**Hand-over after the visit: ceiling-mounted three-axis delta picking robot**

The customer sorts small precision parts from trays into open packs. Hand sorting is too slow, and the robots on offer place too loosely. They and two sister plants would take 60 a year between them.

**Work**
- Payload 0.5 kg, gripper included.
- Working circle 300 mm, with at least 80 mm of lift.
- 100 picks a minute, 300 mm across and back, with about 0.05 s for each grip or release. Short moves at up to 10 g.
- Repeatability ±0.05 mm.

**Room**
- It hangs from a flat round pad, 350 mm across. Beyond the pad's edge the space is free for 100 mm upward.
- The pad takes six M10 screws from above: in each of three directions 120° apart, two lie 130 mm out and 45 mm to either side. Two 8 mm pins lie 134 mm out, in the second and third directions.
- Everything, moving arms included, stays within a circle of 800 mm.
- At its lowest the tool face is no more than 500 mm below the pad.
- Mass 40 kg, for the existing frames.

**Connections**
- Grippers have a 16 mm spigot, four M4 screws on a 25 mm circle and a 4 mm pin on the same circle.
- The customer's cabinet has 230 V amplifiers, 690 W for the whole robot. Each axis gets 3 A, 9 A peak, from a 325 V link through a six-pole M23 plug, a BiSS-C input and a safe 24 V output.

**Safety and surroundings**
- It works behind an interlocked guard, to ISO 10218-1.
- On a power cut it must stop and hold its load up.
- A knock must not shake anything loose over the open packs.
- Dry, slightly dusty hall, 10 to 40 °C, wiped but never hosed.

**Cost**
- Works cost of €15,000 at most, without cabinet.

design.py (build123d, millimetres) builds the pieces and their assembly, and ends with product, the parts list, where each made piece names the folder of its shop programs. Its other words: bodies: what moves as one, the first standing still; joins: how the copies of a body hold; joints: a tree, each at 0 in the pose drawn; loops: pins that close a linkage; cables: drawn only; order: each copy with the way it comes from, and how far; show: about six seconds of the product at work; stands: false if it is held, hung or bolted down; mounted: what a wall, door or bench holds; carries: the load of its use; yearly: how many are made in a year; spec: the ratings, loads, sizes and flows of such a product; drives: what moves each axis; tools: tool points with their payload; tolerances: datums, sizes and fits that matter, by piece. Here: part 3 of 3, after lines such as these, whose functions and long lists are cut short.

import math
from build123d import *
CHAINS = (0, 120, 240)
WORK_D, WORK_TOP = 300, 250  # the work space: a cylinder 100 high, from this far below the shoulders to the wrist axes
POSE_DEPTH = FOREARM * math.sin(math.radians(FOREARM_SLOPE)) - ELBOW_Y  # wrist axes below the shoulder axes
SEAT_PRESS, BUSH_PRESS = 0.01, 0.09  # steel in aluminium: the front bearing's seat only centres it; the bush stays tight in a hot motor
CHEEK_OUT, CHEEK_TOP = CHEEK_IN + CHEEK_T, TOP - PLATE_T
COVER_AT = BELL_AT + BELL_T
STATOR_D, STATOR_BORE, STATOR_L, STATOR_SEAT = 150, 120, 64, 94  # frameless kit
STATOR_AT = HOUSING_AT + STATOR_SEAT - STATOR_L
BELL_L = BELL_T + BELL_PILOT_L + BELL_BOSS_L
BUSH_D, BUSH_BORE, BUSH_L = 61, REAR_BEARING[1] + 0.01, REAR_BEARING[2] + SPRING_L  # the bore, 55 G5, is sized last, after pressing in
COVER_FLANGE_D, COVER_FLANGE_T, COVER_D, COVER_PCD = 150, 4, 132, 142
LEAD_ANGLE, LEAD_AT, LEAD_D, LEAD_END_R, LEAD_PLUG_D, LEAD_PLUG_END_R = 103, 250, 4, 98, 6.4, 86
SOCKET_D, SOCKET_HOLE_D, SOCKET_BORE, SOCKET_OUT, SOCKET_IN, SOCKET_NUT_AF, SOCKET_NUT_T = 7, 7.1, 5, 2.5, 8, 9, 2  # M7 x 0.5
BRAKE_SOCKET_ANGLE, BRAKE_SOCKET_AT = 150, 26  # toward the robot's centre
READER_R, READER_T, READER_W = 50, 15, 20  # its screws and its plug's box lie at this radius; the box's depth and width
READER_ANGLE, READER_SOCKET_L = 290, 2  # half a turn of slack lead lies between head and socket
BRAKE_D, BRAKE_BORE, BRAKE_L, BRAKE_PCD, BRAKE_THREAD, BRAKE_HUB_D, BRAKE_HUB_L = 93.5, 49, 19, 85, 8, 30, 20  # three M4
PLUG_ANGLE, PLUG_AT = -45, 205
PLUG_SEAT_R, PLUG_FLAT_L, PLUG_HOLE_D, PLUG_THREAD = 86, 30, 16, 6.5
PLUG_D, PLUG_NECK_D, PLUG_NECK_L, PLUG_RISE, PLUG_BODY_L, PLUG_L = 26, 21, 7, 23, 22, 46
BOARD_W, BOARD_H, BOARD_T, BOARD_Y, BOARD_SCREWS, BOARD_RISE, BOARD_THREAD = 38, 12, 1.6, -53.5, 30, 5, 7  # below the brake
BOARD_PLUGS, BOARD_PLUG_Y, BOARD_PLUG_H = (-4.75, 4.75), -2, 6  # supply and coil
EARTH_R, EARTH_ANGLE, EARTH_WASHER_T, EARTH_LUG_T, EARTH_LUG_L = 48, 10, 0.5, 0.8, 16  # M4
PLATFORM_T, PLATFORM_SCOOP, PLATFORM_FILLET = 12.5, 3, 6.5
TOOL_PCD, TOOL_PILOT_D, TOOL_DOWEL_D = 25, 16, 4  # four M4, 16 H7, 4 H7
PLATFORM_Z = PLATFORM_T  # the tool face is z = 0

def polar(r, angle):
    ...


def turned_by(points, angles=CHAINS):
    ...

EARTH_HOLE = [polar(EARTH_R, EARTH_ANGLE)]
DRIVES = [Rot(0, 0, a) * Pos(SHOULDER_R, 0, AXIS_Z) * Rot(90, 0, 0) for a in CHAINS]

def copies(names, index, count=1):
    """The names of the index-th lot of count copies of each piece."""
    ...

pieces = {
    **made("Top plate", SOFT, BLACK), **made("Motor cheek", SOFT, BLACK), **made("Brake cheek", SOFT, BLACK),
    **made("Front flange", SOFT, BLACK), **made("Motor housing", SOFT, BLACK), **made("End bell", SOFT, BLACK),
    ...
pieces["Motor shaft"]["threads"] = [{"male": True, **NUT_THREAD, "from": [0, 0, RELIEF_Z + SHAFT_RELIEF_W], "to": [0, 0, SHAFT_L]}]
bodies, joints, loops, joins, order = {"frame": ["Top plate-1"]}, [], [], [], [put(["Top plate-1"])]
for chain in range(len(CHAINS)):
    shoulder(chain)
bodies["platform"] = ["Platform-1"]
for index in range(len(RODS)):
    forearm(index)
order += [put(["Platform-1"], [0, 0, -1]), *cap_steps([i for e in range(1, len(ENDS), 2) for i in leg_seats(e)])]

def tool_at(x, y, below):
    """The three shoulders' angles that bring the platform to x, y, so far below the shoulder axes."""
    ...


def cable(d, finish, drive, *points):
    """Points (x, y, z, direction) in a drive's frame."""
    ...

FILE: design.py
def wiring(drive):
    rear, front, radial = (0, 0, 1), (0, 0, -1), (*polar(1, PLUG_ANGLE), 0)
    lead, inward, across = (*polar(1, LEAD_ANGLE), 0), (*polar(-1, PLUG_ANGLE), 0), polar(1, PLUG_ANGLE + 90)
    winding, plugs = STATOR_AT + STATOR_L, -CHEEK_OUT - BOARD_RISE - BOARD_T - BOARD_PLUG_H
    (earth_x, earth_y), = EARTH_HOLE
    lug_y, lug_z = earth_y + EARTH_LUG_L, COVER_AT - EARTH_WASHER_T - 2.2

    def in_plug(r, side, z, direction):
        x, y = polar(r, PLUG_ANGLE)
        return x + side * across[0], y + side * across[1], PLUG_AT + z, direction

    def around(r, angle, z, sense=1):
        return *polar(r, angle), z, (*polar(sense, angle + 90), 0)

    def behind_socket(angle, z):
        return *polar(COVER_D / 2 - SOCKET_IN, angle), z, (*polar(-1, angle), 0)

    reader = *turned_by([(READER_R, -READER_W / 2)], [READER_ANGLE])[0], LEAD_AT, (*polar(1, READER_ANGLE + 90), 0)
    loop = -CHEEK_OUT - BRAKE_SOCKET_AT
    pole = PLUG_SEAT_R + PLUG_RISE
    supply, coil = [(x, BOARD_Y - BOARD_PLUG_Y, plugs, rear) for x in BOARD_PLUGS]
    return [
        cable(5, "orange rubber", drive, (*polar(64.5, PLUG_ANGLE), winding, rear), in_plug(60.5, 0, -19.5, rear), in_plug(76, 0, -4, radial), in_plug(pole, 0, -4, radial)),
        cable(2.5, "green rubber", drive, in_plug(pole, 4, 2, inward), in_plug(70, 4, 2, inward), (earth_x - 18, lug_y, lug_z - 18, (0, 1, 0)),
              (earth_x - 9, lug_y + 12.5, lug_z - 9, (1, 0, 1)), (earth_x, lug_y, lug_z, (0, -1, 0))),
        cable(2, "white rubber", drive, (*polar(66, -25), winding, rear), in_plug(56, 5, -14, rear), in_plug(72, 0, 5, radial), in_plug(pole, 0, 5, radial)),
        cable(3, "grey rubber", drive, behind_socket(BRAKE_SOCKET_ANGLE, loop), around(47, BRAKE_SOCKET_ANGLE + 16, loop),
              around(54, 205, loop), around(-BOARD_Y, 245, loop), supply),
        cable(2, "black rubber", drive, (*polar(BRAKE_D / 2, -10), -CHEEK_OUT - 13, (*polar(1, -10), 0)), (*polar(57, -28), plugs - 6, (*polar(-1, 62), -0.5)),
              around(-BOARD_Y, -65, loop, -1), coil),
        cable(2.5, "grey rubber", drive, behind_socket(LEAD_ANGLE, LEAD_AT), around(49, LEAD_ANGLE + 14, LEAD_AT),
              around(59, 165, LEAD_AT), around(59, 220, LEAD_AT), reader),
        cable(LEAD_D, "#a8a8a4 rubber", drive, (*polar(LEAD_PLUG_END_R - 8, LEAD_ANGLE), LEAD_AT, lead), (*polar(LEAD_END_R, LEAD_ANGLE), LEAD_AT, lead))]


RATED_TORQUE, PEAK_TORQUE, SPEED = 10, 30, 1200  # N m, and degrees a second: 210 W at 200 rpm
PICKS = [polar(WORK_D / 2, angle) for angle in (0, 180, 120, 270)]
PICK_STEPS = ((0, WORK_TOP, 0.4), (1, WORK_TOP, 0.4), (1, POSE_DEPTH - 1, 0.3), (1, WORK_TOP, 0.3))  # part of the way out, depth, seconds

product = {
    "name": "Three-axis delta picking robot, 0.5 kg",
    "yearly": 60,
    "pieces": pieces,
    "bodies": bodies,
    "joins": joins,
    "joints": joints,
    "loops": loops,
    "tolerances": {"End bell": {"features": [{"at": [(BUSH_D - BUSH_PRESS) / 2, 0, BELL_L - BUSH_L / 2], "size": "H7"}]},
                   "Bearing bush": {"features": [{"at": [BUSH_D / 2, 0, BUSH_L / 2], "size": "h5"}, {"at": [BUSH_BORE / 2, 0, BUSH_L / 2], "size": "H5"}]}},
    "drives": [{"joint": f"shoulder {k + 1}", "by": copies("Stator, Rotor", k), "rated": RATED_TORQUE, "peak": PEAK_TORQUE, "speed": SPEED, "brake": True} for k in range(len(CHAINS))],
    "tools": [{"on": "Platform-1", "at": [0, 0, PLATFORM_Z - PLATFORM_T], "payload_kg": 0.5}],
    # Amplifiers, controller and the two-channel stop circuit stand in a cabinet. For each axis:
    #   motor    325 V link of its amplifier, fused there; 3 A rated, 9 A peak: receptacle poles 1, 2, 6, orange 3 x 1.5 mm2 to the stator
    #   earth    pole 3, green 1.5 mm2 to its own screw in the end bell; masked joint faces bond housing, covers and base to it
    #   PTC      the amplifier's thermistor input, 5 V, 1 mA: poles 4, 5, white lead to the winding
    #   brake    24 V, 0.8 A from the amplifier's short-circuit-proof safe brake output: its own socket in the black cover, grey
    #            2 x 0.34 mm2 to a keyed plug on the board, black lead from a second plug to the coil
    #   encoder  5 V, 0.25 A and BiSS-C from the amplifier's feedback port: plug and socket in the grey cover, grey lead to a keyed
    #            plug on the read head; the shielded lead to the cabinet is drawn cut short
    #   stop     button and guard stop the robot on its path under motor torque (category 1); then the brakes close and torque is cut
    #   depth    the stop circuit works out depth and speed from all three angles, and trips early enough that the tool face stops
    #            above 500 below the pad
    #   power    the controller caps what motors and brakes draw together at 690 W
    #   release  the brake leads run through a box beside the cabinet: with the supply off, its selector and hold-to-run button put one
    #            brake at a time on a 24 V battery; a relay on the amplifiers' supply keeps the battery off while that supply is on
    #   failure  on a power cut or fault each amplifier's normally closed contacts short poles 1, 2, 6 within 10 ms. The winding (2.5 ohm
    #            and 10 mH a phase) then brakes by itself, with 1.5 N m s and up to 13 N m at 6 A, and the brake adds 12 N m after 20 ms.
    #            From any 10 g move in the work space, with the payload and a brake twice as slow, the rods stop 17 short of cheeks and
    #            motors, and the forks at 39 degrees of swing
    # Each cover's lead is slack enough to lift the cover 80 and reach the plug.
    "cables": [wire for drive in DRIVES for wire in wiring(drive)],
    "order": order,
    "show": [*[{"move": tool_at(out * x, out * y, below), "seconds": seconds} for x, y in PICKS for out, below, seconds in PICK_STEPS],
             {"move": tool_at(0, 0, WORK_TOP), "seconds": 0.4}, {"move": {f"shoulder {k + 1}": 0 for k in range(len(CHAINS))}, "seconds": 0.3}],
    "stands": False,  # it hangs from a frame, and works only behind an interlocked guard
    "mounted": ["Top plate-1"],
    "carries": [{"on": ["Platform-1"], "newtons": 50}],  # the payload at 10 g
    "spec": {"grams": 40000,
             "volts": 230, "watts": 690,  # at the amplifiers, which feed the motors from a 325 V link
             "mates": [["Platform-1", f"PCD {TOOL_PCD}"]],
             "loads": [{"joint": "shoulder 1", "newton_metres": PEAK_TORQUE}]},
}
